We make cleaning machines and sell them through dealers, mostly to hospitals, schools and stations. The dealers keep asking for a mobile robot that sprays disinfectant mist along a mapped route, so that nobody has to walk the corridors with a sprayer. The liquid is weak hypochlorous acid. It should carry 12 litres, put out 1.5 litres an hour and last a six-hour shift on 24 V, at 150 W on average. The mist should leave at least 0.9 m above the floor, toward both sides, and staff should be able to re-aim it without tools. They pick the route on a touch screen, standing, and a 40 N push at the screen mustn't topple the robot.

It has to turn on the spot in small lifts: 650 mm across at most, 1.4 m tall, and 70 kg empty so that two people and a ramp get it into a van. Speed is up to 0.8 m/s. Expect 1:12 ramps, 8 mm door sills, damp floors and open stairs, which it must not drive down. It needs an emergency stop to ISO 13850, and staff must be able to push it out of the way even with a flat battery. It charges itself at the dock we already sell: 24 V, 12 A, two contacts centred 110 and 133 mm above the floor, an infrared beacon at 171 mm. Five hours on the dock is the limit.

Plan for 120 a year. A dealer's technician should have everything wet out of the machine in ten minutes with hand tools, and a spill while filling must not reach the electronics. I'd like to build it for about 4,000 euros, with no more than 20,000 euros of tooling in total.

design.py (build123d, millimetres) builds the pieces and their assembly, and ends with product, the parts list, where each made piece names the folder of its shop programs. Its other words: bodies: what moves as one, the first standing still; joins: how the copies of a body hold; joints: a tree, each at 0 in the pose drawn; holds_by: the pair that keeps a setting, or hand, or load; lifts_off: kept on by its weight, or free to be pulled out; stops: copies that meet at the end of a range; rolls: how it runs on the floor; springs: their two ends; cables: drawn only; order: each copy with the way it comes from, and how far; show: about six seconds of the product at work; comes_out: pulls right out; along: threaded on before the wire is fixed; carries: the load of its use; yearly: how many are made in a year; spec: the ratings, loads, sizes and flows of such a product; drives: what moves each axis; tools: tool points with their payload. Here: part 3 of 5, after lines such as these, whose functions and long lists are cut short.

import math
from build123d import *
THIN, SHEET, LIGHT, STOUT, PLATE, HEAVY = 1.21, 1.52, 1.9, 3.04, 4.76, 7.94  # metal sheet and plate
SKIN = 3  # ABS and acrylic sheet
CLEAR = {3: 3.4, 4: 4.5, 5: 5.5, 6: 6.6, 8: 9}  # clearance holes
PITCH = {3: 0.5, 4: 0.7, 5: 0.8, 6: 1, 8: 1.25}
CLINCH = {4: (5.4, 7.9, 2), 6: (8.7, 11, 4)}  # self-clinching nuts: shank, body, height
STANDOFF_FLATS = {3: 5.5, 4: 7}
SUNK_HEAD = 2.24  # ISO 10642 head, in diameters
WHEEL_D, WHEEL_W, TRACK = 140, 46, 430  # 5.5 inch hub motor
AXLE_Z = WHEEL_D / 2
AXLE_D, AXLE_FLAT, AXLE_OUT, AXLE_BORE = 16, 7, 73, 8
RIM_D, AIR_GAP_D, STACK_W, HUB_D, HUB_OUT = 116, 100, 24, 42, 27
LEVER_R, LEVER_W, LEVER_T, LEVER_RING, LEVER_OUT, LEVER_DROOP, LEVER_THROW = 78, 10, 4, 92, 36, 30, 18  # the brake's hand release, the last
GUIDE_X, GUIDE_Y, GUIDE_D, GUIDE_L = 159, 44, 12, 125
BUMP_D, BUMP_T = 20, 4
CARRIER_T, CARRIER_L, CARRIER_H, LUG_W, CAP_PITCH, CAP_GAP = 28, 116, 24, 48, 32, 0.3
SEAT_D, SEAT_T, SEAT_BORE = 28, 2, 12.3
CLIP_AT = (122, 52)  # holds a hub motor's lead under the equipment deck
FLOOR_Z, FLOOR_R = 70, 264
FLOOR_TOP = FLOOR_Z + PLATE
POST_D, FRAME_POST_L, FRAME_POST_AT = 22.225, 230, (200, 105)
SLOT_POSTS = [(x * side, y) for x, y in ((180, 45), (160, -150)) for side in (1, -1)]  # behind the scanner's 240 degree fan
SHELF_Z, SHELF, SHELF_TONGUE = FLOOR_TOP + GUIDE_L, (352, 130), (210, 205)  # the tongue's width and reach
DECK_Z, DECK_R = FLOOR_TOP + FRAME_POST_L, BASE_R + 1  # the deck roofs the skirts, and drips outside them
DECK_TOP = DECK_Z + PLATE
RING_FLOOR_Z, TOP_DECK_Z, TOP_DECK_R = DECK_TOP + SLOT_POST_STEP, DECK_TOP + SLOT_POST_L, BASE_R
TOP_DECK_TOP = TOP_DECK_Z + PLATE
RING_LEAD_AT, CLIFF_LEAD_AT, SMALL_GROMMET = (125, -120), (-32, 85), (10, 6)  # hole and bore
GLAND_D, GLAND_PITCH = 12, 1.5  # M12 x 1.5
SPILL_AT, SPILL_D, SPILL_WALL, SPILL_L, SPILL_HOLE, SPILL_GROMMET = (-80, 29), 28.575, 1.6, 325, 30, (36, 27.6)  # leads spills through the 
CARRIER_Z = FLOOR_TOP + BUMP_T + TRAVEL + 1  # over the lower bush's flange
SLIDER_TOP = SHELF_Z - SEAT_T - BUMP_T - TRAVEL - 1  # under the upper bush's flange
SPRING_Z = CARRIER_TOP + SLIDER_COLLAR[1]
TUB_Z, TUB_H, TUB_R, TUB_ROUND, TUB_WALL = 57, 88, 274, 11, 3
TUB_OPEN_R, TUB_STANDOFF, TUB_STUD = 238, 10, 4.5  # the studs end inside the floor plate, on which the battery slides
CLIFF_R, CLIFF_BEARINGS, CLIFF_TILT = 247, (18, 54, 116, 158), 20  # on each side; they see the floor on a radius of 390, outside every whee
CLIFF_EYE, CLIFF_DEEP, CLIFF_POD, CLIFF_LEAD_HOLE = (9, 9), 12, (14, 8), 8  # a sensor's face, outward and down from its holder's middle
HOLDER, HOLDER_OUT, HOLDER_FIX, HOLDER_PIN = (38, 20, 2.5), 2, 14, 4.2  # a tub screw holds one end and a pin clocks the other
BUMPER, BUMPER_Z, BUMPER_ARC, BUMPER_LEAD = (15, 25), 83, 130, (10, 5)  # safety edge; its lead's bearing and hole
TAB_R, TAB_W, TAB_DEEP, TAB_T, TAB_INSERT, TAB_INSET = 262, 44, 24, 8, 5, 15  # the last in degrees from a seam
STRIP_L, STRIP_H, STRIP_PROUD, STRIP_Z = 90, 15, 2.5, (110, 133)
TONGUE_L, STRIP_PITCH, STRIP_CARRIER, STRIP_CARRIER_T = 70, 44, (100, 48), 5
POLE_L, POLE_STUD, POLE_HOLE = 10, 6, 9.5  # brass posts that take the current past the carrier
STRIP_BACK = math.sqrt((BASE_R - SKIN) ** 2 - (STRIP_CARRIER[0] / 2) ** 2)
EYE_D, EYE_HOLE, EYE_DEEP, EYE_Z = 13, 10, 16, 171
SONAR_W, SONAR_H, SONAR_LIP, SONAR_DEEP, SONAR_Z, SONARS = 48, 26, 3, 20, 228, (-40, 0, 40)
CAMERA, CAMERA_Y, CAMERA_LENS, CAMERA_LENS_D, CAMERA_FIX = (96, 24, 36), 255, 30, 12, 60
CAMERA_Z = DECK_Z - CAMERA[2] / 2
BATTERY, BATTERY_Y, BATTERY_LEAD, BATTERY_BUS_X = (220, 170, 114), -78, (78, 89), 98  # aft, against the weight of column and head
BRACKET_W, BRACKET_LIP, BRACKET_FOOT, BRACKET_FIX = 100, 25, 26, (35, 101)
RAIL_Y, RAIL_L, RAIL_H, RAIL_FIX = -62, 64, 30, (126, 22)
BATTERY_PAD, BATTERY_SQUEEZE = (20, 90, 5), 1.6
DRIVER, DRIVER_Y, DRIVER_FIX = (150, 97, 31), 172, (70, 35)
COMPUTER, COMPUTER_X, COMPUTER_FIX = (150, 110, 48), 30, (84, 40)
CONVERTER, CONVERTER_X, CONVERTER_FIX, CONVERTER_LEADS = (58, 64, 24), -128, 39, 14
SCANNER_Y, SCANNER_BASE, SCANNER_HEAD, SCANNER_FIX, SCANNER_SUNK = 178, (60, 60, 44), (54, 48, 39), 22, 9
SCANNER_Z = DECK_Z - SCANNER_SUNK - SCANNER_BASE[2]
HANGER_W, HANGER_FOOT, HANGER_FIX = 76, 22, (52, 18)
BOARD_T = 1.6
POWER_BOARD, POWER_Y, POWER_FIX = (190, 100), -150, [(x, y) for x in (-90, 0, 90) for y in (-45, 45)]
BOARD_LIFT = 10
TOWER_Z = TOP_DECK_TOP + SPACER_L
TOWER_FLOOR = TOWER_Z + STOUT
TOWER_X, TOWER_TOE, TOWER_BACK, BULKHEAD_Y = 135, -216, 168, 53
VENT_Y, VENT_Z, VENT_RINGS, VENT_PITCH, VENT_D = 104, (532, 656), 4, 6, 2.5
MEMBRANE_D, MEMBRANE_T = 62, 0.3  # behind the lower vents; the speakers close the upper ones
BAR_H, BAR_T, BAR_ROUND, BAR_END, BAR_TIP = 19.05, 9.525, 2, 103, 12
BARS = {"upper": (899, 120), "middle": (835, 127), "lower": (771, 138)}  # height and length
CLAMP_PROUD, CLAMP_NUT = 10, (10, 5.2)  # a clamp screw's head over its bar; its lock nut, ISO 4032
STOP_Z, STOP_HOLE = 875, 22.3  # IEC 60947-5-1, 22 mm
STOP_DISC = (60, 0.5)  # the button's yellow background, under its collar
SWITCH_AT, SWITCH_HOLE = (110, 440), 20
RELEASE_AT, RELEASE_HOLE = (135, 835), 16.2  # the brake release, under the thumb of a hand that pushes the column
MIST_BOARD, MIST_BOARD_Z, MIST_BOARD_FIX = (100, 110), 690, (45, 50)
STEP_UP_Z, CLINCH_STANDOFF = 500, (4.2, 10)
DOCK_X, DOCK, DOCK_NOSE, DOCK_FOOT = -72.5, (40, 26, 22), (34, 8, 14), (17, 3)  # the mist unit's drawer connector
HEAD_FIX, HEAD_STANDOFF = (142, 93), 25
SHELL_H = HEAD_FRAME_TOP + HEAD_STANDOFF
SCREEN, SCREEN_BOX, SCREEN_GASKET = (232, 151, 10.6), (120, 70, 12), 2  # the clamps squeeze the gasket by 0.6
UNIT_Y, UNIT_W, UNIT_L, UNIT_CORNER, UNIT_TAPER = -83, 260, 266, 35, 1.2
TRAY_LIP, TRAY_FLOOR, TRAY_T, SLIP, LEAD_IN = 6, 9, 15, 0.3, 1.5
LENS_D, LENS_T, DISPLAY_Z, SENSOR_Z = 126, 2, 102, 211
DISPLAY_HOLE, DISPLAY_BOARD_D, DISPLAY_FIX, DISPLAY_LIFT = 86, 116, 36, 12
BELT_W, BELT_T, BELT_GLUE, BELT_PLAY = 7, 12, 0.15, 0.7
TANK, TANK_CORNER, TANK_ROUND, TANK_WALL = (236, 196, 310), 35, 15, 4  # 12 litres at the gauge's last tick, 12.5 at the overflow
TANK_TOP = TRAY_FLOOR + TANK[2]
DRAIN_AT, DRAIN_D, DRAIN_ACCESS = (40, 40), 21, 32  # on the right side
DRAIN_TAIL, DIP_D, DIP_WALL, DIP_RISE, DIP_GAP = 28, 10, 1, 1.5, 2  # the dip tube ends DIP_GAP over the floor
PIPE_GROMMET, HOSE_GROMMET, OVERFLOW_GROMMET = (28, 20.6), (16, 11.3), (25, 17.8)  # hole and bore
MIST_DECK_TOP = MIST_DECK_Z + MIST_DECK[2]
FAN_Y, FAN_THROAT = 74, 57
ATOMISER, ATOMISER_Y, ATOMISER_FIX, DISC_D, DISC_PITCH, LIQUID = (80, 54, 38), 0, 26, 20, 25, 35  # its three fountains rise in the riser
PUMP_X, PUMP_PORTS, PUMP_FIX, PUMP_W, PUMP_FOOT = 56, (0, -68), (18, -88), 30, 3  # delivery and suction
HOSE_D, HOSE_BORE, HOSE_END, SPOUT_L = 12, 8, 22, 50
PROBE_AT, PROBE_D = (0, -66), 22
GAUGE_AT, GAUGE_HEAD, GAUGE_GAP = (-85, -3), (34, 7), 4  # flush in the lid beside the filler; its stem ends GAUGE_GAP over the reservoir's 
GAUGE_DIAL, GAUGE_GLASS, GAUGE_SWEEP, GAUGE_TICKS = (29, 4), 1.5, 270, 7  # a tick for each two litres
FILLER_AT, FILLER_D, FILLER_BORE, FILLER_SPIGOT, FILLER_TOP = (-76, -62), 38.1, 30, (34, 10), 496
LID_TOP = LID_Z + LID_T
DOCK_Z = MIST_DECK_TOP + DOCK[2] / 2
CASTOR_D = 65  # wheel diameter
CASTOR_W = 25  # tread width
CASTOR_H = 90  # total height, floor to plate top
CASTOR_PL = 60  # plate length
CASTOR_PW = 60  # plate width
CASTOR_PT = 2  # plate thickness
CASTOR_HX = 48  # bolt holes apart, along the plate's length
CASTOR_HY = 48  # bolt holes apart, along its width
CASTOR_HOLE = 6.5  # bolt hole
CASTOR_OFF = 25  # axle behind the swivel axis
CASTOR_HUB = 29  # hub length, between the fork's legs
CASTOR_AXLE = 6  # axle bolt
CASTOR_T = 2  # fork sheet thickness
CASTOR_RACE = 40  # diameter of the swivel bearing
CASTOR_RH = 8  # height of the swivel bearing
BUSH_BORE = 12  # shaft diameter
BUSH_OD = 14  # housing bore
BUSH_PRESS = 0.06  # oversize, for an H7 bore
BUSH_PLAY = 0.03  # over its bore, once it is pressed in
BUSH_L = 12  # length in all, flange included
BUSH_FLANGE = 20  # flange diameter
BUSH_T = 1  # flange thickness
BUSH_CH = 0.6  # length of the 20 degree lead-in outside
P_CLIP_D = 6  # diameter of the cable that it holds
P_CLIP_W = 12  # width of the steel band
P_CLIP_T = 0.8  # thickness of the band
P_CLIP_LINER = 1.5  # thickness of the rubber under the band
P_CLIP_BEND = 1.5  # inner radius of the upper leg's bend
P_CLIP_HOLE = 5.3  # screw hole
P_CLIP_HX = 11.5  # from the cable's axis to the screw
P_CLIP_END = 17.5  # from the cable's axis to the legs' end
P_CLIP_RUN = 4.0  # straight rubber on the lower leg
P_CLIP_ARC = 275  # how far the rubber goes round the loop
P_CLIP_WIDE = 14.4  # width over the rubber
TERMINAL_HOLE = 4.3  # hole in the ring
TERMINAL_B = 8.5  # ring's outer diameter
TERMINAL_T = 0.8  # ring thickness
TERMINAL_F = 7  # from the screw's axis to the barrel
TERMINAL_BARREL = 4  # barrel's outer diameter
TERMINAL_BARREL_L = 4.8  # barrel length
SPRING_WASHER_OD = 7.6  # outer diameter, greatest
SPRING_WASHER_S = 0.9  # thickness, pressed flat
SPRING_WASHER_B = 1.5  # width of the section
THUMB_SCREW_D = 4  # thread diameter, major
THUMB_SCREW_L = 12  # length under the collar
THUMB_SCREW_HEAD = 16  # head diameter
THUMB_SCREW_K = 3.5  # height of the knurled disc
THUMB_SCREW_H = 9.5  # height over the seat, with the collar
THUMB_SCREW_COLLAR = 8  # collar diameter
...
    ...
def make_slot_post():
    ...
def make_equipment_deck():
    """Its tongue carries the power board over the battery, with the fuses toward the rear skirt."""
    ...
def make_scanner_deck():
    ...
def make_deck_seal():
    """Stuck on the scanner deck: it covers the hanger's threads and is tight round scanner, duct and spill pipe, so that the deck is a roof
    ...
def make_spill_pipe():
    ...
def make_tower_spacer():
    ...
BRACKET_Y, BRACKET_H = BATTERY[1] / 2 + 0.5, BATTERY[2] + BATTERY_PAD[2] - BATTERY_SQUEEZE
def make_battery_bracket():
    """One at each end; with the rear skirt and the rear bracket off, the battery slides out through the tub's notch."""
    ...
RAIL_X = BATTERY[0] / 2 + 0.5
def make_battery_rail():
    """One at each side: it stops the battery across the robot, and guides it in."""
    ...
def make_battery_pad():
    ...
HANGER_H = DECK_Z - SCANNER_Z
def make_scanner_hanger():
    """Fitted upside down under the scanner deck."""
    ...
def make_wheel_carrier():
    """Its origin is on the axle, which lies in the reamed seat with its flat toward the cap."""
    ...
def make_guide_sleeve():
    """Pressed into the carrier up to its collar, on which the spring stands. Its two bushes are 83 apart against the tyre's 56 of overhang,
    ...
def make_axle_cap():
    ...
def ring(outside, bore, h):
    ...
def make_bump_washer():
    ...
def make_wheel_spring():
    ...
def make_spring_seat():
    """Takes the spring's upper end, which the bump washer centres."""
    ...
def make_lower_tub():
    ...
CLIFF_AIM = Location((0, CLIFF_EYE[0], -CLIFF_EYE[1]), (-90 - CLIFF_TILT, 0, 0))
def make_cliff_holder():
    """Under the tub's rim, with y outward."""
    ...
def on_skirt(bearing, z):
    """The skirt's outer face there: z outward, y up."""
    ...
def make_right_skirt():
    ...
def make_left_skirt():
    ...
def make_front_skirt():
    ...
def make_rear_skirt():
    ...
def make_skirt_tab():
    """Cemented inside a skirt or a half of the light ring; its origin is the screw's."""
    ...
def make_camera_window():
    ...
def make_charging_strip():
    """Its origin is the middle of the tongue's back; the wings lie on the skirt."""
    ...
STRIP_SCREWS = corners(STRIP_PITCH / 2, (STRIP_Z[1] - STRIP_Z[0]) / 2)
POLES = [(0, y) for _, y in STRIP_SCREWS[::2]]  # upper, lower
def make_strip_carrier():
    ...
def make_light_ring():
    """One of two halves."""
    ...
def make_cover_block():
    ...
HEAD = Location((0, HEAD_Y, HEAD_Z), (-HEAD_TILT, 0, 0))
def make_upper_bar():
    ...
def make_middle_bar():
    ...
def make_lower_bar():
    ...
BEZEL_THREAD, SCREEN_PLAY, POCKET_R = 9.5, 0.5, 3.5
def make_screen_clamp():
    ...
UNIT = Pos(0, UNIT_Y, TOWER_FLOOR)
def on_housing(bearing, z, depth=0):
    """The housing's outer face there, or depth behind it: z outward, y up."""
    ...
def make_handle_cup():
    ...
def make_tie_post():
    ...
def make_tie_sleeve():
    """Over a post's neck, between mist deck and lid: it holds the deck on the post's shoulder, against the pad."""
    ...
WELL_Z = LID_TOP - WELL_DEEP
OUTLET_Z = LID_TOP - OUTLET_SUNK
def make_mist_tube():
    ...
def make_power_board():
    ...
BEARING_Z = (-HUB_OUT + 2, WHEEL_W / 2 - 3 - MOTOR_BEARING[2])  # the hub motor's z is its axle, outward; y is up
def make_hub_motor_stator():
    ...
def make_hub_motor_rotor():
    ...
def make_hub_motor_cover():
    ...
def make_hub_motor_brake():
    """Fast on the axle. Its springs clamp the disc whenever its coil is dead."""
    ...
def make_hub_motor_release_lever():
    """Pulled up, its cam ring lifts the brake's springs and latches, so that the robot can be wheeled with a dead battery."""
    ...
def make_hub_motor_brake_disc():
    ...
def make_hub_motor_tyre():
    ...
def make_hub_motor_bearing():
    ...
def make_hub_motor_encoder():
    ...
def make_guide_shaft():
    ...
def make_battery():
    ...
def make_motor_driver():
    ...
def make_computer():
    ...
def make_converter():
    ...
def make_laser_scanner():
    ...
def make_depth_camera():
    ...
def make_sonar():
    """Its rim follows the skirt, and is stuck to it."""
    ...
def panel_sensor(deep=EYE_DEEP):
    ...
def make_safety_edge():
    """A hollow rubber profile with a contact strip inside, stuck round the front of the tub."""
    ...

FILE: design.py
def make_speaker_basket():
    a, b, g = SPEAKER_D / 2 - SPEAKER_RIM - 0.8, SPEAKER_FLOOR / 2, -SPEAKER_RIM_H
    with BuildPart() as basket:
        with BuildSketch(Plane.XZ):  # 0.5 mm sheet, pressed to a tray with a flat rim
            with BuildLine():
                Polyline((0, -SPEAKER_TRAY), (b, -SPEAKER_TRAY), (a, g), (SPEAKER_D / 2, g), (SPEAKER_D / 2, g - 0.5), (a + 0.5, g - 0.5), (b + 0.4, -SPEAKER_TRAY - 0.5), (0, -SPEAKER_TRAY - 0.5), close=True)
            make_face()
        revolve(axis=Axis.Z)
        with PolarLocations((SPEAKER_CUP + SPEAKER_FLOOR) / 4, 6):
            Cylinder(SPEAKER_VENT / 2, 100, mode=Mode.SUBTRACT)
        with Locations((0, 0, -SPEAKER_H)):
            Cylinder(SPEAKER_CUP / 2, SPEAKER_H - SPEAKER_TRAY, align=(Align.CENTER, Align.CENTER, Align.MIN))  # the magnet in its cup
        fillet(basket.edges().group_by(Axis.Z)[0], 0.5)
    return basket.part


def make_speaker_cone():
    a, g, c = SPEAKER_D / 2 - SPEAKER_RIM, -SPEAKER_RIM_H, SPEAKER_CUP * 0.36
    roll, low = 0.07 * SPEAKER_D, -SPEAKER_TRAY + 0.6
    with BuildPart() as cone:
        with BuildSketch(Plane.XZ):  # rim, roll, cone and dome: one curve drawn twice, 0.25 mm apart
            with BuildLine():
                for up in (0, 0.25):
                    Line((a - 0.02, g + up), (a - 0.8, g + up))
                    ThreePointArc((a - 0.8, g + up), (a - 0.8 - roll / 2, g + up + 0.1 * roll), (a - 0.8 - roll, g + up))
                    Line((a - 0.8 - roll, g + up), (c, low + up))
                    ThreePointArc((c, low + up), (c / 2, low + up + 0.19 * c), (0, low + up + 0.25 * c))
                Line((a - 0.02, g), (a - 0.02, g + 0.25))
                Line((0, low + 0.25 * c), (0, low + 0.25 * c + 0.25))
            make_face()
        revolve(axis=Axis.Z)
    return cone.part


def make_speaker_gasket():
    with BuildPart() as gasket:
        Cylinder(SPEAKER_D / 2, SPEAKER_RIM_H, align=(Align.CENTER, Align.CENTER, Align.MAX))
        Cylinder(SPEAKER_D / 2 - SPEAKER_RIM, SPEAKER_RIM_H, align=(Align.CENTER, Align.CENTER, Align.MAX), mode=Mode.SUBTRACT)
    return gasket.part


def make_speaker_terminals():
    wide = (SPEAKER_FLOOR - SPEAKER_CUP) / 2 - 0.6
    with BuildPart() as terminals:
        with Locations((0, -(SPEAKER_FLOOR + SPEAKER_CUP) / 4, -SPEAKER_TRAY - 0.5)):
            Box(SPEAKER_CUP * 0.38, wide, 0.6, align=(Align.CENTER, Align.CENTER, Align.MAX))
        with Locations((-SPEAKER_CUP * 0.1, -(SPEAKER_FLOOR + SPEAKER_CUP) / 4, -SPEAKER_TRAY - 1.1), (SPEAKER_CUP * 0.1, -(SPEAKER_FLOOR + SPEAKER_CUP) / 4, -SPEAKER_TRAY - 1.1)):
            Cylinder(min(wide, SPEAKER_CUP * 0.2) * 0.4, 0.2, align=(Align.CENTER, Align.CENTER, Align.MAX))  # solder
    return terminals.part


def make_touch_screen():
    with BuildPart() as screen:
        with BuildSketch():
            RectangleRounded(*SCREEN[:2], POCKET_R)
        extrude(amount=SCREEN[2])
        with Locations((0, -SCREEN[1] / 2 + 5, 0)):
            Box(*SCREEN_BOX, align=(Align.CENTER, Align.MIN, Align.MAX))  # its controller
    return screen.part


def make_atomiser():
    with BuildPart() as atomiser:
        add(rounded_box(ATOMISER, 6, 1.5))
        discs = [(DISC_PITCH * k, 0, ATOMISER[2]) for k in (-1, 0, 1)]
        drilled(discs, DISC_D + 3, 1)  # threaded rings over the ceramic discs
        drilled(discs, DISC_D - 4, 4)
        with Locations((0, ATOMISER[1] / 2 - 8, ATOMISER[2])):
            Cylinder(3, 20, align=UP)  # dry-run probe
        drilled([aim((ATOMISER_FIX * s, 0, 0), -Z) for s in SIDES], 4, 8)
    return atomiser.part


PUMP_AXIS_Z, PUMP_BARB = 20, 22


def make_pump():
    """Its origin is the delivery spout, on the deck."""
    middle = sum(PUMP_FIX) / 2
    with BuildPart() as pump:
        with BuildSketch():
            with Locations((0, middle)):
                RectangleRounded(PUMP_W, PUMP_FIX[0] - PUMP_FIX[1] + 12, 4)
            holes([(0, y) for y in PUMP_FIX], CLEAR[4])
        extrude(amount=PUMP_FOOT)
        with Locations((0, sum(PUMP_PORTS) / 2, 0)):
            Box(PUMP_W, PUMP_PORTS[0] - PUMP_PORTS[1] + 18, PUMP_AXIS_Z, align=UP)
            Cylinder(PUMP_W / 2 - 1, 52, align=UP)  # motor
        with Locations(*[(0, y, 0) for y in PUMP_PORTS]):
            Cylinder(HOSE_BORE / 2, PUMP_BARB, align=DOWN)
        drilled([(0, y, PUMP_AXIS_Z / 2) for y in PUMP_PORTS], HOSE_BORE - 2.5, PUMP_BARB + PUMP_AXIS_Z / 2)
        drilled([aim((0, PUMP_PORTS[0], PUMP_AXIS_Z / 2), Y)], HOSE_BORE - 2.5, PUMP_PORTS[0] - PUMP_PORTS[1])
    return pump.part


HOSE_L = MIST_DECK_TOP - 2 - HOSE_END


def make_feed_hose():
    return ring(HOSE_D, HOSE_BORE - 0.3, HOSE_L)


def make_delivery_hose():
    return ring(HOSE_D, HOSE_BORE - 0.3, SPOUT_L)


def make_hose_clip():
    return ring(HOSE_D + 1.6, HOSE_D - 0.3, 6)


def make_level_probe():
    """A push-in head, and a stem with a high and a low float."""
    length = TANK[2] - 14
    with BuildPart() as probe:
        add(turned_body([(0, -length), (8, -length), (8, -14), (PROBE_D - 2, -14), (PROBE_D, -12), (PROBE_D, 0), (PROBE_D + 6, 0), (PROBE_D + 6, 5), (12, 5), (12, 14), (0, 14)]))
        with Locations((0, 0, -37), (0, 0, 16 - length)):
            Cylinder(PROBE_D / 2 - 1.5, 22)
    return probe.part


GAUGE_L = LID_TOP - TRAY_FLOOR - TANK_WALL - GAUGE_GAP


def make_level_gauge_body():
    """Needs no supply: a float in its stem turns the pointer by a spiral strip. Its origin is on top of its head."""
    (head, high), (dial, deep), seat = GAUGE_HEAD, GAUGE_DIAL, TANK_TOP - LID_TOP - 12
    with BuildPart() as gauge:
        add(turned_body([(0, -GAUGE_L), (PROBE_D - 3, -GAUGE_L), (PROBE_D - 3, seat - 3), (PROBE_D, seat), (PROBE_D, -high), (head, -high), (head, 0), (dial, 0), (dial, -deep), (0, -deep)]))
        drilled([(0, 0, -deep)], 2.1, 2)
        with BuildSketch(Plane.XY.offset(-deep)):
            with PolarLocations(dial / 2 - 3, GAUGE_TICKS, 0, GAUGE_SWEEP, endpoint=True):
                Rectangle(4, 0.8)
        extrude(amount=-0.3, mode=Mode.SUBTRACT)
    return gauge.part


def make_level_gauge_pointer():
    dial, deep = GAUGE_DIAL
    with BuildPart() as pointer:
        with BuildSketch(Plane.XY.offset(0.2 - deep)):
            Circle(2.5)
            Polygon((0, -1.5), (dial / 2 - 3, -0.3), (dial / 2 - 3, 0.3), (0, 1.5), align=None)
        extrude(amount=1)
        with Locations((0, 0, 0.2 - deep)):
            Cylinder(1, 2.1, align=DOWN)
    return pointer.part


def make_level_gauge_glass():
    with BuildPart() as glass:
        Cylinder(GAUGE_DIAL[0] / 2, GAUGE_GLASS, align=DOWN)
    return glass.part


def make_vent_membrane():
    with BuildPart() as membrane:
        Cylinder(MEMBRANE_D / 2, MEMBRANE_T, align=DOWN)
    return membrane.part


def make_drain_socket():
    """Its poppet is shut until the drain hose is plugged in, through the holes in cheek and housing."""
    inlet = DIP_D - 2 * DIP_WALL
    return turned_body([(0, -16), (inlet, -16), (inlet, -DRAIN_TAIL), (DRAIN_D - 3, -DRAIN_TAIL), (DRAIN_D - 3, -8), (DRAIN_D, -8), (DRAIN_D, 0), (DRAIN_D + 7, 0), (DRAIN_D + 7, 4), (12, 4), (12, -14), (0, -14)])


def make_cable_gland():
    with BuildPart() as gland:
        add(turned_body([(7, -8), (GLAND_D, -8), (GLAND_D, 5.5), (16.7, 5.5), (16.7, 16), (15.9, 17.1), (GLAND_D, 22), (4, 22), (4, 10), (7, 10)]))
        with BuildSketch():
            RegularPolygon(7.5, 6, major_radius=False)
            Circle(3.5, mode=Mode.SUBTRACT)
        extrude(amount=3.5)
    return gland.part


P_CLIP_AXIS, P_CLIP_GRIP = P_CLIP_D / 2 + P_CLIP_LINER + P_CLIP_T, 2 * P_CLIP_T + 0.2


def make_p_clip_band():
    r, b, upper = P_CLIP_AXIS - P_CLIP_T / 2, P_CLIP_BEND + P_CLIP_T / 2, P_CLIP_GRIP - P_CLIP_T / 2  # to the middle of the band
    fall = math.degrees(math.asin((P_CLIP_AXIS - upper - b) / (r + b)))
    knee = (r + b) * math.cos(math.radians(fall))
    with BuildPart() as band:
        with BuildLine(Plane.XZ) as path:
            Line((P_CLIP_END, P_CLIP_T / 2), (0, P_CLIP_T / 2))
            CenterArc((0, P_CLIP_AXIS), r, -90, -270 - fall)
            CenterArc((knee, upper + b), b, 180 - fall, 90 + fall)
            Line((knee, upper), (P_CLIP_END, upper))
        with BuildSketch(Plane((P_CLIP_END, 0, P_CLIP_T / 2), Y, -X)):
            Rectangle(P_CLIP_W, P_CLIP_T)
        sweep(path=path.line)
        with Locations((P_CLIP_HX, 0)):
            Cylinder(P_CLIP_HOLE / 2, 10, mode=Mode.SUBTRACT)
        fillet(band.edges().filter_by(Axis.Z).group_by(Axis.X)[-1], 0.4 * P_CLIP_W)
    return band.part


def make_p_clip_liner():
    with BuildPart() as liner:
        with BuildSketch(Plane.YZ) as channel:  # grips the band's edges
            with Locations((0, (P_CLIP_T + P_CLIP_LINER - 0.8) / 2)):
                Rectangle(P_CLIP_WIDE, P_CLIP_T + P_CLIP_LINER + 0.8)
            with Locations((0, P_CLIP_T / 2)):
                Rectangle(P_CLIP_W + 0.1, P_CLIP_T + 0.1, mode=Mode.SUBTRACT)
            with Locations((0, -0.5)):
                Rectangle(P_CLIP_W - 4, 1.2, mode=Mode.SUBTRACT)
        extrude(amount=P_CLIP_RUN)
        revolve(channel.sketch, axis=Axis((0, 0, P_CLIP_AXIS), Y), revolution_arc=P_CLIP_ARC)
        split(bisect_by=Plane.XY)
    return liner.part


def make_ring_terminal():
    with BuildPart() as terminal:
        with BuildSketch():
            Circle(TERMINAL_B / 2)
            Rectangle(TERMINAL_F + 0.6, 0.85 * TERMINAL_BARREL, align=(Align.MIN, Align.CENTER))
            Circle(TERMINAL_HOLE / 2, mode=Mode.SUBTRACT)
        extrude(amount=TERMINAL_T)
        with BuildSketch(Plane.YZ.offset(TERMINAL_F)):
            with Locations((0, TERMINAL_BARREL / 2)):
                Circle(TERMINAL_BARREL / 2)
                Circle(TERMINAL_BARREL / 2 - TERMINAL_T, mode=Mode.SUBTRACT)
        extrude(amount=TERMINAL_BARREL_L)
    return terminal.part


def grommet(hole, bore, panel):
    barb, lip = hole + 1.6, hole + 4
    return turned_body([(bore, -2), (hole, -2), (barb, 0), (hole, 0), (hole, panel), (lip, panel), (lip, panel + 2), (bore, panel + 2)])


def o_ring(bore, cord):
    with BuildPart() as seal:
        Torus((bore + cord) / 2, cord / 2)
    return seal.part

def make_castor_plate():
    with BuildPart() as plate:
        with Locations((0, 0, -CASTOR_PT / 2)):
            Box(CASTOR_PL, CASTOR_PW, CASTOR_PT)
        fillet(plate.edges().filter_by(Axis.Z), 2.5 * CASTOR_PT)
        with GridLocations(CASTOR_HX, CASTOR_HY, 2, 2):
            Hole(CASTOR_HOLE / 2)
        with Locations((0, 0, -CASTOR_PT)):  # upper ball race
            Cone(0.36 * CASTOR_RACE, 0.46 * CASTOR_RACE, 0.45 * CASTOR_RH, rotation=(180, 0, 0), align=(Align.CENTER, Align.CENTER, Align.MIN))
        floor = CASTOR_PT + CASTOR_RH + CASTOR_T
        with Locations((0, 0, -CASTOR_PT)):  # king pin, riveted under the fork
            Cylinder(CASTOR_AXLE / 2 + 1, floor + 0.2 - CASTOR_PT, align=DOWN)
        with Locations((0, 0, -floor - 0.2)):
            Cone(0.8 * CASTOR_AXLE + 1, 0.6 * CASTOR_AXLE, 0.3 * CASTOR_AXLE, rotation=(180, 0, 0), align=(Align.CENTER, Align.CENTER, Align.MIN))
        Cylinder(0.8 * CASTOR_AXLE, CASTOR_PT, mode=Mode.SUBTRACT)  # the pin's head lies sunk in the plate
    return plate.part


def make_castor_fork():
    top, axle = -CASTOR_PT - CASTOR_RH, CASTOR_D / 2 - CASTOR_H
    with BuildPart() as fork:
        with BuildSketch(Plane.YZ):  # bent sheet: a crown and two legs
            with Locations((0, top - CASTOR_H)):
                RectangleRounded(CASTOR_HUB + 2 * CASTOR_T, 2 * CASTOR_H, 2.5 * CASTOR_T)
                RectangleRounded(CASTOR_HUB, 2 * CASTOR_H - 2 * CASTOR_T, 1.5 * CASTOR_T, mode=Mode.SUBTRACT)
        extrude(amount=2 * CASTOR_D, both=True)
        with BuildSketch(Plane.XZ):  # outline from the side
            with Locations((-CASTOR_OFF, axle)):
                Circle(1.3 * CASTOR_AXLE)
            with Locations((0, top - CASTOR_RH / 2)):
                Rectangle(CASTOR_RACE, CASTOR_RH)
            make_hull()
        extrude(amount=CASTOR_D, both=True, mode=Mode.INTERSECT)
        with Locations((0, 0, top)):  # lower ball race
            Cone(CASTOR_RACE / 2, 0.46 * CASTOR_RACE, 0.5 * CASTOR_RH, align=(Align.CENTER, Align.CENTER, Align.MIN))
        with Locations((0, 0, top)):
            Cylinder(CASTOR_AXLE / 2 + 1.1, 3 * CASTOR_RH, mode=Mode.SUBTRACT)
        with Locations(Location((-CASTOR_OFF, 0, axle), (90, 0, 0))):
            Cylinder(CASTOR_AXLE / 2, CASTOR_HUB + 2 * CASTOR_T + 1.6 * CASTOR_AXLE)
        for side in (-1, 1):  # bolt head and nut
            with BuildSketch(Plane((-CASTOR_OFF, side * (CASTOR_HUB / 2 + CASTOR_T), axle), (1, 0, 0), (0, side, 0))):
                RegularPolygon(0.8 * CASTOR_AXLE, 6, major_radius=False)
            extrude(amount=0.65 * CASTOR_AXLE)
    return fork.part


def make_castor_wheel():
    with BuildPart() as wheel:
        with Locations(Location((-CASTOR_OFF, 0, CASTOR_D / 2 - CASTOR_H), (90, 0, 0))):
            Cylinder(CASTOR_D / 2, CASTOR_W)
        fillet(wheel.edges().filter_by(GeomType.CIRCLE), 0.16 * CASTOR_W)
        for side in (-1, 1):
            with Locations(Location((-CASTOR_OFF, side * CASTOR_W / 2, CASTOR_D / 2 - CASTOR_H), (90, 0, 0))):
                Cylinder(0.38 * CASTOR_D, 0.06 * CASTOR_W, mode=Mode.SUBTRACT)  # the rim lies in from the tread
                Cylinder(0.33 * CASTOR_D, 0.6 * CASTOR_W, mode=Mode.SUBTRACT)
        with Locations(Location((-CASTOR_OFF, 0, CASTOR_D / 2 - CASTOR_H), (90, 0, 0))):
            Cylinder(0.9 * CASTOR_AXLE + 2, CASTOR_HUB - 0.4)
            Cylinder(CASTOR_AXLE / 2 + 0.1, 2 * CASTOR_HUB, mode=Mode.SUBTRACT)
    return wheel.part


def make_bush():
    with BuildPart() as bush:
        with Locations((0, 0, BUSH_T - BUSH_L)):
            Cylinder((BUSH_OD + BUSH_PRESS) / 2, BUSH_L, align=UP)
        chamfer(bush.edges().filter_by(GeomType.CIRCLE).sort_by(Axis.Z)[0], BUSH_CH, BUSH_CH * tan(20), reference=bush.faces().filter_by(GeomType.CYLINDER)[0])
        Cylinder(BUSH_FLANGE / 2, BUSH_T, align=UP)
        Cylinder((BUSH_BORE + BUSH_PLAY) / 2, 3 * BUSH_L, mode=Mode.SUBTRACT)
        fillet(bush.edges().filter_by(GeomType.CIRCLE).group_by(Axis.Z)[-1].sort_by(SortBy.RADIUS)[0], 0.9 * BUSH_T)
    return bush.part


def make_fan_frame():
    with BuildPart() as frame:
        with BuildSketch(Plane.XY, Plane.XY.offset(FAN_T - FAN_FL)):
            RectangleRounded(FAN_S, FAN_S, (FAN_S - FAN_P) * 0.42)
        extrude(amount=FAN_FL)
        with Locations((0, 0, FAN_T / 2)):
            Cylinder(FAN_S / 2 - 0.2, FAN_T)
            Cylinder(FAN_BORE / 2, FAN_T, mode=Mode.SUBTRACT)
        with Locations((0, 0, FAN_ARM / 2)):
            Cylinder(FAN_HUB / 2, FAN_ARM)  # motor's base, with the circuit board inside
        reach = (FAN_BORE + 1 - FAN_HUB) / 2 + 1
        for k in range(FAN_ARMS):
            with Locations(Location((0, 0, 0), (0, 0, 360 / FAN_ARMS * k - 90)) * Location((FAN_HUB / 2 - 1 + reach / 2, 0, FAN_ARM / 2))):
                Box(reach, 2 * FAN_WIRE + 1.4, FAN_ARM)
        with Locations(*[(x, y, FAN_T / 2) for x in (-FAN_P / 2, FAN_P / 2) for y in (-FAN_P / 2, FAN_P / 2)]):
            Cylinder(FAN_HOLE / 2 + 1.8, FAN_T)  # closed corners, which bear the screws
            Cylinder(FAN_HOLE / 2, FAN_T, mode=Mode.SUBTRACT)
        with Locations((0, -FAN_HUB / 2 + 1 - FAN_S / 2, FAN_WIRE / 2)):
            Box(2 * FAN_WIRE + 0.1, FAN_S, FAN_WIRE + 0.1, mode=Mode.SUBTRACT)  # the leads' channel, out through the flange
    return frame.part


def make_fan_rotor():
    low, high = FAN_ARM + 0.4, FAN_T - 0.5
    tall, tip = high - low - 0.8, FAN_BORE / 2 - 0.012 * FAN_S - 0.1
    with BuildPart() as blade:
        for r, lean in ((FAN_HUB / 2 - 0.6, 62), (tip + 2, 44)):
            c, s = math.cos(math.radians(lean)), math.sin(math.radians(lean))
            half = tall / s / 2 * 0.94
            with BuildSketch(Plane((r, 0, (low + high) / 2), (0, c, s), (1, 0, 0))):
                with BuildLine():
                    ThreePointArc((-half, 0), (0, half * 0.14 + 0.5 + FAN_S / 150), (half, 0))
                    ThreePointArc((half, 0), (0, half * 0.14), (-half, 0))
                make_face()
        loft()
        with Locations((0, 0, (low + high) / 2)):
            Cylinder(tip, high - low, mode=Mode.INTERSECT)
    with BuildPart() as rotor:
        with Locations((0, 0, (low + high) / 2)):
            Cylinder(FAN_HUB / 2, high - low)
        fillet(rotor.edges().group_by(Axis.Z)[-1], FAN_HUB * 0.04)
        for k in range(FAN_BLADES):
            add(blade.part.rotate(Axis.Z, 360 / FAN_BLADES * k))
    return rotor.part


def make_stop_body():
    with BuildPart() as body:
        Cylinder(STOP_COLLAR / 2, STOP_COLLAR_H, align=(Align.CENTER, Align.CENTER, Align.MIN))
        fillet(body.edges().group_by(Axis.Z)[-1], 1.2)
        Cylinder(STOP_D / 2, STOP_MAX_PANEL + STOP_NUT_H + 2, rotation=(180, 0, 0), align=(Align.CENTER, Align.CENTER, Align.MIN))
        with Locations((0, 0, STOP_COLLAR_H)):
            Cylinder(0.41 * STOP_D + 0.15, 2 * STOP_TRAVEL + 2, mode=Mode.SUBTRACT)  # the head's stem slides here
    return body.part


def make_stop_head():
    with BuildPart() as head:
        with Locations((0, 0, STOP_RISE - STOP_HEAD_H / 2)):
            Cylinder(STOP_HEAD / 2, STOP_HEAD_H)
        fillet(head.edges().group_by(Axis.Z)[-1], 0.5 * STOP_HEAD_H)
        fillet(head.edges().group_by(Axis.Z)[0], 1.5)
        with Locations((0, 0, STOP_COLLAR_H - 0.8)):
            Cylinder(0.41 * STOP_D, STOP_RISE - STOP_COLLAR_H - 2, align=(Align.CENTER, Align.CENTER, Align.MIN))
        if STOP_KEY_D:
            with Locations((0, 0, STOP_RISE - 1)):
                Cylinder(STOP_KEY_D / 2, 5, align=(Align.CENTER, Align.CENTER, Align.MIN))
            with Locations((0, 0, STOP_RISE + 4)):
                Box(2, 0.55 * STOP_KEY_D, 6, mode=Mode.SUBTRACT)  # keyway
        else:
            with BuildSketch(Plane.XY.offset(STOP_RISE)):  # arrows that show the way to turn
                for a in (0, 120, 240):
                    SlotArc(CenterArc((0, 0), 0.19 * STOP_HEAD, a, 60), 0.035 * STOP_HEAD)
                    with Locations(Location((0.19 * STOP_HEAD * math.cos(math.radians(a)), 0.19 * STOP_HEAD * math.sin(math.radians(a)), 0), (0, 0, a + 30))):
                        RegularPolygon(0.07 * STOP_HEAD, 3)
            extrude(amount=-0.7, mode=Mode.SUBTRACT)
    return head.part


def make_stop_nut():
    with BuildPart() as nut:
        with Locations((0, 0, -STOP_PANEL - STOP_NUT_H / 2)):
            Cylinder(STOP_NUT / 2, STOP_NUT_H)
            with PolarLocations(STOP_NUT / 2, 12):
                Cylinder(0.05 * STOP_NUT, STOP_NUT_H, mode=Mode.SUBTRACT)
            Cylinder(STOP_D / 2, STOP_NUT_H, mode=Mode.SUBTRACT)
    return nut.part


def make_stop_contacts():
    top = -STOP_MAX_PANEL - STOP_NUT_H - 2
    with BuildPart() as contacts:
        with Locations((0, 0, top - 3)):
            Box(STOP_COLLAR, STOP_COLLAR, 6)  # coupling on the body's end
        fillet(contacts.edges().filter_by(Axis.Z), 2)
        with Locations((0, 0, (top - 6 - STOP_DEEP) / 2)):
            with GridLocations(STOP_BLOCK_W, 0, STOP_BLOCKS, 1):
                Box(STOP_BLOCK_W - 0.3, STOP_BLOCK_L, STOP_DEEP + top - 6)
        if STOP_SCREW:
            with GridLocations(STOP_BLOCK_W, STOP_BLOCK_L, STOP_BLOCKS, 2):
                with Locations((0, 0, 8 - STOP_DEEP)):
                    Box(4.5, 12, 4.5, mode=Mode.SUBTRACT)  # the wire goes in at the block's end
            with GridLocations(STOP_BLOCK_W, STOP_BLOCK_L - 10, STOP_BLOCKS, 2):
                with Locations((0, 0, -STOP_DEEP)):
                    Cylinder(STOP_SCREW / 2 + 0.5, 6, mode=Mode.SUBTRACT)
                with Locations((0, 0, 2.2 - STOP_DEEP)):
                    Cylinder(STOP_SCREW / 2, 2.4)  # terminal screw, sunk
                with Locations((0, 0, 1 - STOP_DEEP)):
                    Box(STOP_SCREW, 1, 1.6, mode=Mode.SUBTRACT)
        else:
            with Locations((0, 0, -STOP_DEEP - STOP_TERM_L / 2)):
                with GridLocations(STOP_BLOCK_W, STOP_BLOCK_L - 1.6 * STOP_TERM_W, STOP_BLOCKS, 2):
                    Box(STOP_TERM_W, STOP_TERM_T, STOP_TERM_L)
    return contacts.part


def make_rocker_body():
    r, down = ROCKER_HOLE / 2 - 0.15, (Align.CENTER, Align.CENTER, Align.MAX)
    with BuildPart() as body:
        Cylinder(ROCKER_BEZEL / 2, ROCKER_LIP, align=(Align.CENTER, Align.CENTER, Align.MIN))
        fillet(body.edges().group_by(Axis.Z)[-1], ROCKER_LIP / 2)
        Cylinder(r, ROCKER_DEPTH, align=down)
        with BuildSketch(Plane.XZ):
            for s in (-1, 1):
                with BuildLine():
                    Polyline((s * (r - 1), -ROCKER_PANEL_MIN), (s * (r + 0.15), -ROCKER_PANEL_MIN), (s * (r + 0.9), -ROCKER_PANEL_MAX - 0.4), (s * (r - 0.2), -ROCKER_DEPTH + 1), (s * (r - 1), -ROCKER_DEPTH + 1), close=True)
                make_face()
        extrude(amount=2.5, both=True)  # sprung wings: their slope grips the hole's back edge at any panel thickness
        Sphere(ROCKER_BALL / 2 + 0.2, mode=Mode.SUBTRACT)  # the seat that the rocker tips in
        with Locations(*[(x, y, 0.5 - ROCKER_DEPTH) for x, y in ROCKER_TABS]):
            Box(ROCKER_TAB, ROCKER_TAB_T, ROCKER_TAB_L + 0.5, align=down)
        with Locations(*[Location((x, y, 3 - ROCKER_DEPTH - ROCKER_TAB_L), (90, 0, 0)) for x, y in ROCKER_TABS]):
            Cylinder(ROCKER_TAB / 6, 2, mode=Mode.SUBTRACT)
    return body.part


def make_rocker_rocker():
    r, up = ROCKER_BALL / 2, ROCKER_LIP - 0.2
    with BuildPart() as rocker:
        with Locations(Location((0, 0, 0), (ROCKER_TIP, 0, 0))):
            Sphere(r)  # a ball cut to a rocker, so that it tips in its seat without a gap
            with Locations((0, 0, -r / 2)):
                Box(2 * r, 2 * r, r, align=(Align.CENTER, Align.CENTER, Align.MAX), mode=Mode.SUBTRACT)
            for side, align in ((1, Align.MIN), (-1, Align.MAX)):
                with Locations(Location((0, 0, up), (side * ROCKER_TIP, 0, 0))):
                    Box(3 * r, 3 * r, 2 * r, align=(Align.CENTER, align, Align.MIN), mode=Mode.SUBTRACT)
            with Locations(Location((0, 0, up), (ROCKER_TIP, 0, 0))):
                with Locations((0, r / 2, 0)):
                    Box(r / 12, r / 3, 0.4, mode=Mode.SUBTRACT)  # I
            with Locations(Location((0, 0, up), (-ROCKER_TIP, 0, 0))):
                with Locations((0, -r / 2, 0)):
                    Torus(r / 6, r / 24, mode=Mode.SUBTRACT)  # O
    return rocker.part


def make_release_body():
    with BuildPart() as body:
        Cylinder(RELEASE_HEAD / 2, RELEASE_HEAD_H, align=UP)
        chamfer(body.edges().sort_by(Axis.Z)[-1], 0.8)
        Cylinder(RELEASE_BARREL / 2, RELEASE_THREAD_L, align=DOWN)
        Cylinder(RELEASE_BARREL / 2 - 1, RELEASE_DEPTH, align=DOWN)  # plastic switch block
        with Locations(*[(x, y, -RELEASE_DEPTH) for x, y in RELEASE_TABS]):
            Box(0.5, 2.8, RELEASE_TAB_L, align=DOWN)
        drilled([(0, 0, RELEASE_HEAD_H)], RELEASE_BUTTON + 0.2, RELEASE_TRAVEL + 2.6)
    return body.part


def make_release_button():
    with BuildPart() as button:
        with Locations((0, 0, RELEASE_HEAD_H + RELEASE_RAISE)):
            Cylinder(RELEASE_BUTTON / 2, 2.5 + RELEASE_RAISE, align=DOWN)
        fillet(button.edges().sort_by(Axis.Z)[-1], 0.25)
    return button.part


def make_release_nut():
    with BuildPart() as nut:
        with BuildSketch(Plane.XY.offset(-RELEASE_PANEL)):
            RegularPolygon(RELEASE_NUT / 2, 6, major_radius=False)
            Circle(RELEASE_BARREL / 2 + 0.04, mode=Mode.SUBTRACT)
        extrude(amount=-RELEASE_NUT_H)
    return nut.part


# ---------------------------------------------------------------- fasteners
BUTTON = {3: (5.7, 1.65, 2), 4: (7.6, 2.2, 2.5), 5: (9.5, 2.75, 3), 6: (10.5, 3.3, 4), 8: (14, 4.4, 5)}  # ISO 7380: head, height, key


def screw(head, d, length, key, socket):
    """head: (diameter, z) points from the shank out and up to the top."""
    tip = 0.1 * d
    with BuildPart(mode=Mode.PRIVATE) as body:
        add(turned_body([(0, -length), (d - 2 * tip, -length), (d, tip - length), *head, (0, head[-1][1])]))
        with BuildSketch(Plane.XY.offset(head[-1][1])):
            RegularPolygon(key / 2, 6, major_radius=False)
        extrude(amount=-socket, mode=Mode.SUBTRACT)
    return body.part


def button_screw(d, length):
    wide, high, key = BUTTON[d]
    return screw([(d, 0), (wide, 0), (wide, 0.15 * high), (0.8 * wide, 0.65 * high), (1.25 * key, high)], d, length, key, 0.6 * high)


def cap_screw(d, length):
    wide, key = {4: (7, 3), 6: (10, 5)}[d]  # ISO 4762
    return screw([(d, 0), (wide, 0), (wide, 0.9 * d), (0.9 * wide, d)], d, length, key, 0.55 * d)


def sunk_screw(d, length):
    return screw([(d, -d * (SUNK_HEAD - 1) / 2), (d * SUNK_HEAD, 0)], d, length, BUTTON[d][2], 0.4 * d)


def make_thumb_screw():
    with BuildPart() as screw:
        with Locations((0, 0, THUMB_SCREW_H)):
            Cylinder(THUMB_SCREW_HEAD / 2, THUMB_SCREW_K, align=DOWN)
        chamfer(screw.edges(), THUMB_SCREW_K * 0.12)
        with Locations((0, 0, THUMB_SCREW_H - THUMB_SCREW_K / 2)), PolarLocations(THUMB_SCREW_HEAD / 2, THUMB_SCREW_N):
            Box(0.6, 0.6, THUMB_SCREW_K, rotation=(0, 0, 45), mode=Mode.SUBTRACT)  # straight knurl
        Cylinder(THUMB_SCREW_COLLAR / 2, THUMB_SCREW_H - THUMB_SCREW_K / 2, align=UP)
        Cylinder(THUMB_SCREW_D / 2, THUMB_SCREW_L, align=DOWN)
        chamfer(screw.faces().sort_by(Axis.Z)[0].edges(), PITCH[THUMB_SCREW_D] * 0.6)
    return screw.part


def make_spring_washer():
    with BuildPart() as washer:
        Cylinder(SPRING_WASHER_OD / 2, SPRING_WASHER_S, align=UP)
        Hole(SPRING_WASHER_OD / 2 - SPRING_WASHER_B)
        with Locations(Location((SPRING_WASHER_OD / 2, 0, SPRING_WASHER_S / 2), (30, 0, 0))):  # the slanting split
            Box(SPRING_WASHER_OD / 2, 0.12 * SPRING_WASHER_B + 0.1, 4 * SPRING_WASHER_S, mode=Mode.SUBTRACT)
    return washer.part


def make_rivet_nut():
    # drawn before it is set, when its neck folds out behind the wall
    end = RIVET_NUT_HT - RIVET_NUT_L
    return turned_body([(5, end), (RIVET_NUT_BODY - 0.8, end), (RIVET_NUT_BODY, end + 0.4), (RIVET_NUT_BODY, 0), (RIVET_NUT_HEAD, 0), (RIVET_NUT_HEAD, RIVET_NUT_HT),
                        (RIVET_NUT_NECK, RIVET_NUT_HT), (RIVET_NUT_NECK, end + RIVET_NUT_TL), (5, end + RIVET_NUT_TL)])


def hexagon_nut(d, flats, high):
    with BuildPart(mode=Mode.PRIVATE) as nut:
        Cylinder(0.59 * flats, high, align=UP)
        chamfer(nut.edges().filter_by(GeomType.CIRCLE), 0.06 * flats)
        with BuildSketch():
            RegularPolygon(flats / 2, 6, major_radius=False)
            Circle(d / 2, mode=Mode.SUBTRACT)
        extrude(amount=high, mode=Mode.INTERSECT)
    return nut.part


def heat_insert(d, length):
    return turned_body([(d, -length), (d + 1, -length), (d + 1, 0), (d, 0)])


def clinch_nut(d):
    shank, body, high = CLINCH[d]
    return turned_body([(d, -0.9), (shank, -0.9), (shank, 0), (body, 0), (body, high), (d, high)])


def standoff(d, length, stud):
    """A brass hexagon on z = 0, with a stud below, or a thread in both ends."""
    flats, undercut = STANDOFF_FLATS[d], 1.5 * PITCH[d]
    with BuildPart(mode=Mode.PRIVATE) as body:
        Cylinder(0.59 * flats, length, align=UP)
        chamfer(body.edges().filter_by(GeomType.CIRCLE), 0.08 * flats)
        with BuildSketch():
            RegularPolygon(flats / 2, 6, major_radius=False, rotation=30)
        extrude(amount=length, mode=Mode.INTERSECT)
        drilled([(0, 0, length)], d, 2 * d if stud else length)
        if stud:
            Cylinder(d / 2 - 0.65 * PITCH[d], undercut, align=DOWN)
            with Locations((0, 0, -undercut)):
                Cylinder(d / 2, stud - undercut, align=DOWN)
            chamfer(body.edges().group_by(Axis.Z)[0], 0.6 * PITCH[d])
    return body.part


# ---------------------------------------------------------------- where the copies stand
FLIP = Rot(0, 180, 0)
MOTORS = [Location(Plane((TRACK / 2 * s, 0, AXLE_Z), Y * s, X * s)) for s in SIDES]  # right, left
LEVERS = [p * Location((0, 0, -LEVER_OUT), (0, 0, 90 - (90 + LEVER_DROOP) * s)) for p, s in zip(MOTORS, SIDES)]
CASTOR_PLACES = [Location((x, y, CASTOR_H), (0, 0, 90)) for x, y in CASTORS]
HOLDERS = [turned(b) * Pos(0, CLIFF_R, TUB_Z) for b in CLIFFS]
CAP_Z = AXLE_Z - AXLE_FLAT - HEAVY
POWER_AT = Pos(0, POWER_Y, SHELF_Z + PLATE + BOARD_LIFT) * turned(180)
COMPUTER_AT = Pos(COMPUTER_X, 0, SHELF_Z + PLATE)
HANGER_AT = Pos(0, SCANNER_Y, DECK_Z) * FLIP
STRIPS_AT = Location(Plane((0, -STRIP_BACK, sum(STRIP_Z) / 2), -X, Y))
SKIRT_TABS = [turned(b) * Pos(0, TAB_R, DECK_Z - TAB_T) for b in TAB_BEARINGS]
LIGHT_TABS = [turned(b) * Pos(0, TAB_R, RING_FLOOR_Z + LIGHT) for b in RING_BEARINGS]
TERMINALS = [STRIPS_AT * Pos(*p, POLE_L) * turned(180) for p in POLES]
BRACKETS = [Pos(0, BATTERY_Y) * turned(b) * Pos(BRACKET_Y, 0, FLOOR_TOP) for b in (-90, 90)]
RAILS = [Pos(0, RAIL_Y) * turned(b) * Pos(RAIL_X, 0, FLOOR_TOP) for b in (0, 180)]
CLIPS = [Location(Plane((CLIP_AT[0] * s, CLIP_AT[1], SHELF_Z), X * s, -Z)) for s in SIDES]
STANDOFF_Y = BULKHEAD_Y + CLINCH_STANDOFF[1]
MIST_BOARD_AT = Location(Plane((0, STANDOFF_Y, MIST_BOARD_Z), -X, Y))
STEP_UP_AT = Location(Plane((0, STANDOFF_Y, STEP_UP_Z), Z, Y))
SOCKET_AT = Location(Plane((DOCK_X, STANDOFF_Y, TOWER_FLOOR + DOCK_Z), -X, Y))
STOP_AT = Location(Plane((0, TOWER_BACK + STOP_DISC[1], STOP_Z), -X, Y))
SWITCH_PLACE = Location(Plane((TOWER_X, *SWITCH_AT), Y, X))
RELEASE_PLACE = Location(Plane((TOWER_X, *RELEASE_AT), Y, X))
MEMBRANES, SPEAKERS = ([Location(Plane(((TOWER_X - SHEET) * s, VENT_Y, z), Y * s, X * s)) for s in SIDES] for z in VENT_Z)
BEZEL_AT = HEAD * Pos(0, 0, SHELL_H)
DISPLAY_AT = UNIT * on_housing(180, DISPLAY_Z).location
DISPLAY_BOARD_AT = DISPLAY_AT * Pos(0, 0, -SKIN - DISPLAY_LIFT - BOARD_T)
FAN_AT = UNIT * Location((0, FAN_Y, MIST_DECK_TOP), (0, 0, -90))
OUTLET_AT = UNIT * Pos(0, 0, OUTLET_Z)
FILLER_CAP_AT = UNIT * Pos(*FILLER_AT, WELL_Z)
GAUGE_PLACE = UNIT * Pos(*GAUGE_AT, LID_TOP)
SENSOR_AT = UNIT * Location(Plane((0, SKIN + BELT_W - UNIT_L / 2, SENSOR_Z), X, -Y))
DIP_AT = UNIT * Location(Plane((TANK[0] / 2 - DRAIN_TAIL, DRAIN_AT[0], DRAIN_AT[1] + DIP_RISE), X - Z, -X - Z))


def on(points, z, frame=Location(), flip=False):
    return [frame * Pos(x, y, z) * (FLIP if flip else Location()) for x, y in points]


def bar_places(size):
    return [Location(Plane((TOWER_X * s, BAR_END, BARS[size][0]), -Y, X * s)) for s in SIDES]


if __name__ == "__main__":
    castor_plate, castor_fork, castor_wheel, bush = make_castor_plate(), make_castor_fork(), make_castor_wheel(), make_bush()
    frame_post, slot_post, guide_shaft, tower_spacer, tie_post = make_frame_post(), make_slot_post(), make_guide_shaft(), make_tower_spacer(), make_tie_post()
    stator, rotor, motor_cover, tyre = make_hub_motor_stator(), make_hub_motor_rotor(), make_hub_motor_cover(), make_hub_motor_tyre()
    bearing, encoder, wheel_carrier, axle_cap = make_hub_motor_bearing(), make_hub_motor_encoder(), make_wheel_carrier(), make_axle_cap()
    bump_washer, wheel_spring, spring_seat, bracket, battery_pad = make_bump_washer(), make_wheel_spring(), make_spring_seat(), make_battery_bracket(), make_battery_pad()
    brake, brake_disc, guide_sleeve, rail = make_hub_motor_brake(), make_hub_motor_brake_disc(), make_guide_sleeve(), make_battery_rail()
    cliff_sensor, thumb_screw, spring_washer = panel_sensor(CLIFF_DEEP), make_thumb_screw(), make_spring_washer()
    skirt_tab, sonar, strip, light_ring, cover_block = make_skirt_tab(), make_sonar(), make_charging_strip(), make_light_ring(), make_cover_block()
    upper_bar, middle_bar, lower_bar, screen_clamp = make_upper_bar(), make_middle_bar(), make_lower_bar(), make_screen_clamp()
    hose_clip, clip_band, clip_liner, ring_terminal = make_hose_clip(), make_p_clip_band(), make_p_clip_liner(), make_ring_terminal()
    rivet_nut, chamber_washer, pipe_grommet = make_rivet_nut(), ring(10, 5.3, 1), grommet(*PIPE_GROMMET, TANK_WALL)
    basket, cone, speaker_gasket, terminals = make_speaker_basket(), make_speaker_cone(), make_speaker_gasket(), make_speaker_terminals()
    castor_mount, castor_spacer, lever, cliff_holder = make_castor_mount(), make_castor_spacer(), make_hub_motor_release_lever(), make_cliff_holder()
    tie_sleeve, membrane, gland, clamp_nut = make_tie_sleeve(), make_vent_membrane(), make_cable_gland(), hexagon_nut(6, *CLAMP_NUT)
    handle_cup, mist_tube, insert, clinch_standoff = make_handle_cup(), make_mist_tube(), heat_insert(4, TAB_T), ring(CLINCH_STANDOFF[0], 3, CLINCH_STANDOFF[1])
    m3x6, m3x8, m3x14 = (button_screw(3, n) for n in (6, 8, 14))
    m4x6, m4x8, m4x10, m4x12, m4x14 = (button_screw(4, n) for n in (6, 8, 10, 12, 14))
    m6x8, m6x16, m6x20, m6x25, m6x30 = (button_screw(6, n) for n in (8, 16, 20, 25, 30))
    m5x8, m8x20, nut_m4, nut_m6 = button_screw(5, 8), button_screw(8, 20), clinch_nut(4), clinch_nut(6)
    clamp_screw, fan_screw, baffle_screw, chamber_screw = button_screw(6, 35), cap_screw(4, 50), cap_screw(4, 55), button_screw(5, 25)
    tie_screw, display_screw, pole = sunk_screw(6, 25), sunk_screw(3, 8), standoff(4, POLE_L, POLE_STUD)
    tub_standoff, board_standoff, head_standoff, display_standoff = standoff(4, TUB_STANDOFF, TUB_STUD), standoff(3, BOARD_LIFT, 6), standoff(4, HEAD_STANDOFF, 8), standoff(3, DISPLAY_LIFT, 0)
    assembly = Compound(children=[
        Pos(0, 0, FLOOR_Z) * make_floor_plate(),  # Floor plate-1
        *[p * castor_spacer for p in on(MOUNT_HOLES, FLOOR_TOP)],  # Castor spacer
        *[Location((x, y, CASTOR_H), (0, 0, 180 * (x < 0))) * castor_mount for x, y in CASTORS],  # Castor mount
        *[p * m6x25 for p in on(MOUNT_HOLES, CASTOR_H + PLATE)],  # Mount screw
        *[p * castor_plate for p in CASTOR_PLACES],  # Castor plate
        *[p * castor_fork for p in CASTOR_PLACES],  # Castor fork
        *[p * castor_wheel for p in CASTOR_PLACES],  # Castor wheel
        *[p * m6x8 for p in on(CASTOR_HOLES, CASTOR_H - CASTOR_PT, flip=True)],  # Castor screw
        *[p * frame_post for p in on(corners(*FRAME_POST_AT), FLOOR_TOP)],  # Frame post
        *[p * m8x20 for p in on(corners(*FRAME_POST_AT), FLOOR_Z, flip=True) + on(corners(*FRAME_POST_AT), DECK_TOP)],  # Frame screw
        *[p * guide_shaft for p in on(GUIDES, FLOOR_TOP)],  # Guide shaft
        *[p * m6x16 for p in on(GUIDES, FLOOR_Z, flip=True) + on(GUIDES, SHELF_Z + PLATE)],  # Guide screw
        *[p * bump_washer for p in on(GUIDES, FLOOR_TOP) + on(GUIDES, SHELF_Z - SEAT_T - BUMP_T)],  # Bump washer
        *[Pos(GUIDE_X * s, 0, AXLE_Z) * wheel_carrier for s in SIDES],  # Wheel carrier
        *[p * guide_sleeve for p in on(GUIDES, CARRIER_Z)],  # Guide sleeve
        *[p * bush for p in on(GUIDES, CARRIER_Z, flip=True) + on(GUIDES, SLIDER_TOP)],  # Guide bush
        *[Pos(GUIDE_X * s, 0, CAP_Z) * axle_cap for s in SIDES],  # Axle cap
        *[p * m6x20 for p in on([(GUIDE_X * a, CAP_PITCH / 2 * b) for a in SIDES for b in SIDES], CAP_Z, flip=True)],  # Axle screw
        *[p * stator for p in MOTORS],  # Hub motor stator
        *[p * Pos(0, 0, 3) * encoder for p in MOTORS],  # Hub motor encoder
        *[p * rotor for p in MOTORS],  # Hub motor rotor
        *[p * motor_cover for p in MOTORS],  # Hub motor cover
        *[p * brake for p in MOTORS],  # Hub motor brake
        *[p * lever for p in LEVERS],  # Hub motor release lever
        *[p * Pos(0, 0, -HUB_OUT) * brake_disc for p in MOTORS],  # Hub motor brake disc
        *[p * Pos(0, 0, z) * bearing for p in MOTORS for z in BEARING_Z],  # Hub motor bearing
        *[p * tyre for p in MOTORS],  # Hub motor tyre
        *[p * wheel_spring for p in on(GUIDES, SPRING_Z)],  # Wheel spring
        *[p * spring_seat for p in on(GUIDES, SHELF_Z - SEAT_T)],  # Spring seat
        Pos(0, BATTERY_Y, FLOOR_TOP) * make_battery(),  # Battery-1
        *[p * rail for p in RAILS],  # Battery rail
        *[p * bracket for p in BRACKETS],  # Battery bracket

        *[p * Pos(BATTERY_PAD[0] / 2 - BRACKET_LIP, 0, BRACKET_H - BATTERY_PAD[2]) * battery_pad for p in BRACKETS],  # Battery pad
        *[p * m5x8 for p in on(BRACKET_HOLES, FLOOR_TOP + LIGHT)],  # Bracket screw
        Pos(0, DRIVER_Y, FLOOR_TOP) * make_motor_driver(),  # Motor driver-1
        *[p * m4x8 for p in on(DRIVER_HOLES, FLOOR_TOP + 3)],  # Driver screw
        *[p * board_standoff for p in on(POWER_HOLES, SHELF_Z + PLATE)],  # Board standoff
        POWER_AT * make_power_board(),  # Power board-1
        *[p * m3x6 for p in on(POWER_FIX, BOARD_T, POWER_AT)],  # Power board screw
        Pos(0, 0, SHELF_Z) * make_equipment_deck(),  # Equipment deck-1
        *[p * clip_band for p in CLIPS],  # P-clip band
        *[p * clip_liner for p in CLIPS],  # P-clip liner
        *[p * m5x8 for p in on(CLIP_HOLES, SHELF_Z - P_CLIP_GRIP, flip=True)],  # Clip screw
        COMPUTER_AT * make_computer(),  # Computer-1
        *[p * m4x8 for p in on(COMPUTER_HOLES, SHELF_Z + PLATE + 3)],  # Computer screw
        Pos(CONVERTER_X, 0, SHELF_Z + PLATE) * make_converter(),  # Converter-1
        *[p * m3x8 for p in on(CONVERTER_HOLES, SHELF_Z + PLATE + 3)],  # Converter screw
        Pos(0, 0, DECK_Z) * make_scanner_deck(),  # Scanner deck-1
        HANGER_AT * make_scanner_hanger(),  # Scanner hanger-1
        *[p * m4x6 for p in on(corners(*HANGER_FIX), SHEET, HANGER_AT)],  # Hanger screw
        Pos(0, SCANNER_Y, SCANNER_Z) * make_laser_scanner(),  # Laser scanner-1
        *[p * m4x8 for p in on(corners(SCANNER_FIX, SCANNER_FIX), HANGER_H + SHEET, HANGER_AT)],  # Hanger floor screw
        Pos(0, CAMERA_Y, CAMERA_Z) * make_depth_camera(),  # Depth camera-1
        *[p * m4x10 for p in on(CAMERA_HOLES, DECK_TOP)],  # Camera screw
        *[p * slot_post for p in on(SLOT_POSTS, DECK_TOP)],  # Slot post
        *[p * m8x20 for p in on(SLOT_POSTS, DECK_Z, flip=True) + on(SLOT_POSTS, TOP_DECK_TOP)],  # Slot post screw
        Pos(0, 0, DECK_TOP) * make_deck_seal(),  # Deck seal-1
        Pos(*RING_LEAD_AT, DECK_TOP) * gland,  # Deck gland-1
        Pos(*CLIFF_LEAD_AT, FLOOR_Z) * grommet(*SMALL_GROMMET, PLATE),  # Deck grommet-1
        Pos(*SPILL_AT, FLOOR_Z) * grommet(*SPILL_GROMMET, PLATE),  # Spill grommet-1
        Pos(*SPILL_AT, TOWER_Z - SPILL_L) * make_spill_pipe(),  # Spill pipe-1
        *[p * tub_standoff for p in on(TUB_HOLES, FLOOR_Z, flip=True)],  # Tub standoff
        Pos(0, 0, TUB_Z) * make_lower_tub(),  # Lower tub-1
        *[p * cliff_holder for p in HOLDERS],  # Cliff holder
        *[p * CLIFF_AIM * cliff_sensor for p in HOLDERS],  # Cliff sensor
        Pos(0, 0, BUMPER_Z) * make_safety_edge(),  # Safety edge-1
        *[p * m4x12 for p in on(TUB_HOLES, TUB_Z - HOLDER[2], flip=True)],  # Tub screw
        Location() * make_front_skirt(),  # Front skirt-1
        Location() * make_right_skirt(),  # Right skirt-1
        Location() * make_left_skirt(),  # Left skirt-1
        Location() * make_rear_skirt(),  # Rear skirt-1
        *[p * skirt_tab for p in SKIRT_TABS + LIGHT_TABS],  # Skirt tab
        *[p * insert for p in [tab * FLIP for tab in SKIRT_TABS] + [tab * Pos(0, 0, TAB_T) for tab in LIGHT_TABS]],  # Tab insert
        *[turned(b) * Pos(0, TAB_R, DECK_TOP) * m4x12 for b in TAB_BEARINGS[:-2]],  # Skirt screw
        *[turned(b) * Pos(0, TAB_R, DECK_TOP) * thumb_screw for b in TAB_BEARINGS[-2:]],  # Service screw
        Location() * make_camera_window(),  # Camera window-1
        *[on_skirt(b, SONAR_Z).location * sonar for b in SONARS],  # Sonar
        *[Pos(0, -STRIP_BACK, z) * strip for z in STRIP_Z],  # Charging strip
        STRIPS_AT * make_strip_carrier(),  # Strip carrier-1
        *[p * pole for p in on(POLES, 0, STRIPS_AT)],  # Strip post
        *[p * ring_terminal for p in TERMINALS],  # Ring terminal
        *[p * Pos(0, 0, TERMINAL_T) * spring_washer for p in TERMINALS],  # Terminal washer
        *[p * Pos(0, 0, TERMINAL_T + SPRING_WASHER_S) * m4x8 for p in TERMINALS],  # Terminal screw
        *[p * m4x10 for p in on(STRIP_SCREWS, STRIP_CARRIER_T, STRIPS_AT)],  # Strip screw
        on_skirt(180, EYE_Z).location * panel_sensor(),  # Docking eye-1
